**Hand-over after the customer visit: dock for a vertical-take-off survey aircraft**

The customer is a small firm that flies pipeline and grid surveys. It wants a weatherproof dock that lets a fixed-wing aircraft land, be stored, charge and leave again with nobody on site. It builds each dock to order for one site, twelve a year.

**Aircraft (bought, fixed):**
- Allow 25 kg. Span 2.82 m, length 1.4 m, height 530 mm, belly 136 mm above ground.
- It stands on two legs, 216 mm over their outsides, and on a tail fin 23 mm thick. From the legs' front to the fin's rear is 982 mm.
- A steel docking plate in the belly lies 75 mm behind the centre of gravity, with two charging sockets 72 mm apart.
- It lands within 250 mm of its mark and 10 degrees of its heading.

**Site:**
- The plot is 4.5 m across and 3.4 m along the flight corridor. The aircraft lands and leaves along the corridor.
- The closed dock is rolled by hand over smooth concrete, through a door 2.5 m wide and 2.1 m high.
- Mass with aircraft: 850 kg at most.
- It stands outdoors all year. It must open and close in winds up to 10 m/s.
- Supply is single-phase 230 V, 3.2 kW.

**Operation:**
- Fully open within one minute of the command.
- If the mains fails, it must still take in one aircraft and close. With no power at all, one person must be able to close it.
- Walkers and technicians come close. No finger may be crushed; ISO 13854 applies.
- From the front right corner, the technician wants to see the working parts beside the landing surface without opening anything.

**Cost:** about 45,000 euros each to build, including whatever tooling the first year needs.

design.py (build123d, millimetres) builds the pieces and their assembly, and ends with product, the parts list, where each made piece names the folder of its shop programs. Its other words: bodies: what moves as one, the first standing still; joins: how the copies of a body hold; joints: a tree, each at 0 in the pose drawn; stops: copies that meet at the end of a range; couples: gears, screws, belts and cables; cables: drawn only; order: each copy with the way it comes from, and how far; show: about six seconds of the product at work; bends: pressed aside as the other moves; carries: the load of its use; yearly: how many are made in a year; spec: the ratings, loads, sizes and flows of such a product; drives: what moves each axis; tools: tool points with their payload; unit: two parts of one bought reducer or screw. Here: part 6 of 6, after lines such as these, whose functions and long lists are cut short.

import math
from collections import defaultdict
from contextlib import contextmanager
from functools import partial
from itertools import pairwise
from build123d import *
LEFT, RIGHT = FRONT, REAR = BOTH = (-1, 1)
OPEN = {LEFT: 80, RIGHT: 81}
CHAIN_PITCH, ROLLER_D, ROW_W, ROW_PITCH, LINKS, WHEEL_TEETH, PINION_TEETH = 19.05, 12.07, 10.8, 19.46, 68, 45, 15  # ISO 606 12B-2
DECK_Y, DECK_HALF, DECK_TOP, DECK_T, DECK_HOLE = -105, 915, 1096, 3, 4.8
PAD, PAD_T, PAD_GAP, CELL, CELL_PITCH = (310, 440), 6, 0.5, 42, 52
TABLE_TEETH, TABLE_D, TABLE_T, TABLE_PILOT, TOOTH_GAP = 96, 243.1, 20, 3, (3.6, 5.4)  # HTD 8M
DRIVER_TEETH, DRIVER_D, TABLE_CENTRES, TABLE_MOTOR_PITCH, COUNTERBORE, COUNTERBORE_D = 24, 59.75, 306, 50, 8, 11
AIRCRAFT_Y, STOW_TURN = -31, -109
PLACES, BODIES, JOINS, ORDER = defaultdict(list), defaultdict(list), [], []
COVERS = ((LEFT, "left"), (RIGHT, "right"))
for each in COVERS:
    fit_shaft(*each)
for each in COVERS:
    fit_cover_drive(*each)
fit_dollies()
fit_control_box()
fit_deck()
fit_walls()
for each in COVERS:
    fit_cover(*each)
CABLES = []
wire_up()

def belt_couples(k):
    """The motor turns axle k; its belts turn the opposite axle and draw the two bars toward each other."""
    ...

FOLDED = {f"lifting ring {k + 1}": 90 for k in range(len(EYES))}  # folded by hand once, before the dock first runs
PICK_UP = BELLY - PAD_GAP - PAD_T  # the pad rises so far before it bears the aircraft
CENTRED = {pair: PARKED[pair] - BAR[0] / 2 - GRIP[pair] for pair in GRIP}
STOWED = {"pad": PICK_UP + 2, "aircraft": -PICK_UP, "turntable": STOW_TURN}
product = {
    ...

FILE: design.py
    "couples": [
        *({"follows": f"{name} pinion", "drive": f"{name} cover", "ratio": WHEEL_TEETH / PINION_TEETH, "between": [f"Pinion-{k}", f"Chain wheel-{k}"], "belt": f"{name.title()} chain-1"} for k, (_, name) in enumerate(COVERS, 1)),
        *belt_couples(3),
        *belt_couples(2),
        {"follows": "table pulley", "drive": "turntable", "ratio": TABLE_TEETH / DRIVER_TEETH, "between": ["Table pulley-1", "Belt wheel-1"], "belt": "Table belt-1"},
        {"follows": "lift screw", "drive": "pad", "ratio": -120, "between": ["Lift screw-1", "Lift nut-1"], "unit": True},
    ],
    "drives": [
        # Each peak is its driver's current limit.
        # Covers: 0.64 N m at 6 A x 3600 x 0.42 = 970 N m, and 1300 at 8 A, which pulls 9.5 kN in a double chain that breaks at 58.
        #   They slow to 2 degrees a second for the last 20, where they stop within 3 mm of an edge tripping.
        # Bars: 0.32 N m at 3 A x 10 x 0.9 on a pulley of 14.3 radius = 200 N. Turntable: 0.32 x 320 x 0.88 = 90 N m, held to 1 A while it runs.
        *({"joint": f"{name} cover", "by": [f"Cover motor-{k}", f"Worm shaft-{k}"], "rated": 970, "peak": 1300, "speed": 5, "brake": True} for k, (_, name) in enumerate(COVERS, 1)),
        {"joint": "rear bar", "by": ["Bar motor-1", "Gearhead sleeve-1"], "rated": 150, "peak": 200, "speed": 50},
        {"joint": "left bar", "by": ["Bar motor-2", "Gearhead sleeve-2"], "rated": 150, "peak": 200, "speed": 50},
        {"joint": "turntable", "by": ["Table motor-1", "Table motor shaft-1"], "rated": 30, "peak": 90, "speed": 10, "brake": True},
        {"joint": "pad", "by": ["Lift motor-1", "Lift screw-1"], "rated": 600, "peak": 1000, "speed": 25},
    ],
    "tools": [{"on": "Pad-1", "at": [0, DECK_Y - PAD[1] / 2, DECK_TOP + PAD_GAP + PAD_T], "payload_kg": 25}],  # the aircraft balances over the front edge
    "carries": [{"on": ["Deck sheet-1", "Deck sheet-2"], "newtons": 250}],
    # 230 V 14 A: inlet, then the switch box in the rear wall; one breaker feeds the power supply and the charger, the other the heater.
    #   The main switch also makes the backup module disconnect the battery.
    #   Chassis, box, lid, rear wall, frame, deck and both cover shafts each have an earth lead; the other walls are earthed by their screws.
    # 48 V 32 A: power supply, then the backup module, which charges the battery at 4 A and falls back on it, then the fuse block.
    #   Fuses: 6 A cooler, fed ahead of the backup module; 6 A converter; 32 A through contactors 1 and 3 in series to the six drivers.
    #   Cover drivers 1 and 2 (8 A peak): cover motors, brakes and encoders, one hybrid cable each.
    #   Servo drivers 1 to 3 (3 A peak): the two bar motors and the table motor with its brake. Stepper driver (5 A): lift motor and seat sensor.
    # 24 V 6 A: converter; feeds the computer, the filter fan, the safety and edge relays, the contactors' coils and the interlock board.
    #   The board reads four limit switches, two shaft readers and two home switches, runs the blowers and contactor 2,
    #   releases the holding magnet, and commands the drivers and the charger over RS-485.
    #   The computer reads the site's mast through two sockets, works the sounder before and during each move, and closes and charges only with the aircraft seated.
    #   Any of the four stop buttons drops the safety relay, which opens all contactors: drives and contacts lose power and the brakes close.
    #   It pulls in again only on the reset button, and only if contactors 1 and 3 have both opened.
    #   Through the edge relay, the jamb and ridge edges bar closing and the skirts' edges bar opening; the drivers keep their power and back the covers off.
    #   Without power, a knob lifts the brake, and 40 turns of a 10 mm hexagon crank in the worm move a cover with 7 N m at most.
    #   A third knob lifts the turntable's brake.
    # 50 V 20 A: charger, through a 25 A fuse and contactor 2 to the two contacts in the pad.
    "cables": CABLES,
    "order": ORDER,
    "show": [
        {"move": {"left bar": 100, **FOLDED}, "seconds": 0.3},
        {"move": {"rear bar": CENTRED["end"] - 10}, "seconds": 0.5},  # leaves the aircraft room to turn while the paddles square it
        {"move": {"left bar": CENTRED["side"]}, "seconds": 0.6},
        {"move": {"rear bar": CENTRED["end"]}, "seconds": 0.2},
        {"move": {"left bar": 0, "rear bar": 0}, "seconds": 0.7},
        {"move": {"pad": PICK_UP, "aircraft": -PICK_UP}, "seconds": 0.6},
        {"move": {"pad": PICK_UP + 20}, "seconds": 0.3},
        {"move": {"turntable": STOW_TURN}, "seconds": 1.1},
        {"move": {**STOWED, "left cover": OPEN[LEFT]}, "seconds": 1.1},
        {"move": {"right cover": OPEN[RIGHT]}, "seconds": 1.1},
    ],
    "spec": {"grams": 750000, "volts": 230, "watts": 3200, "hot": {"Heater-1": 80}},  # the mass is the sum of the pieces, with 25 kg allowed for the aircraft
}
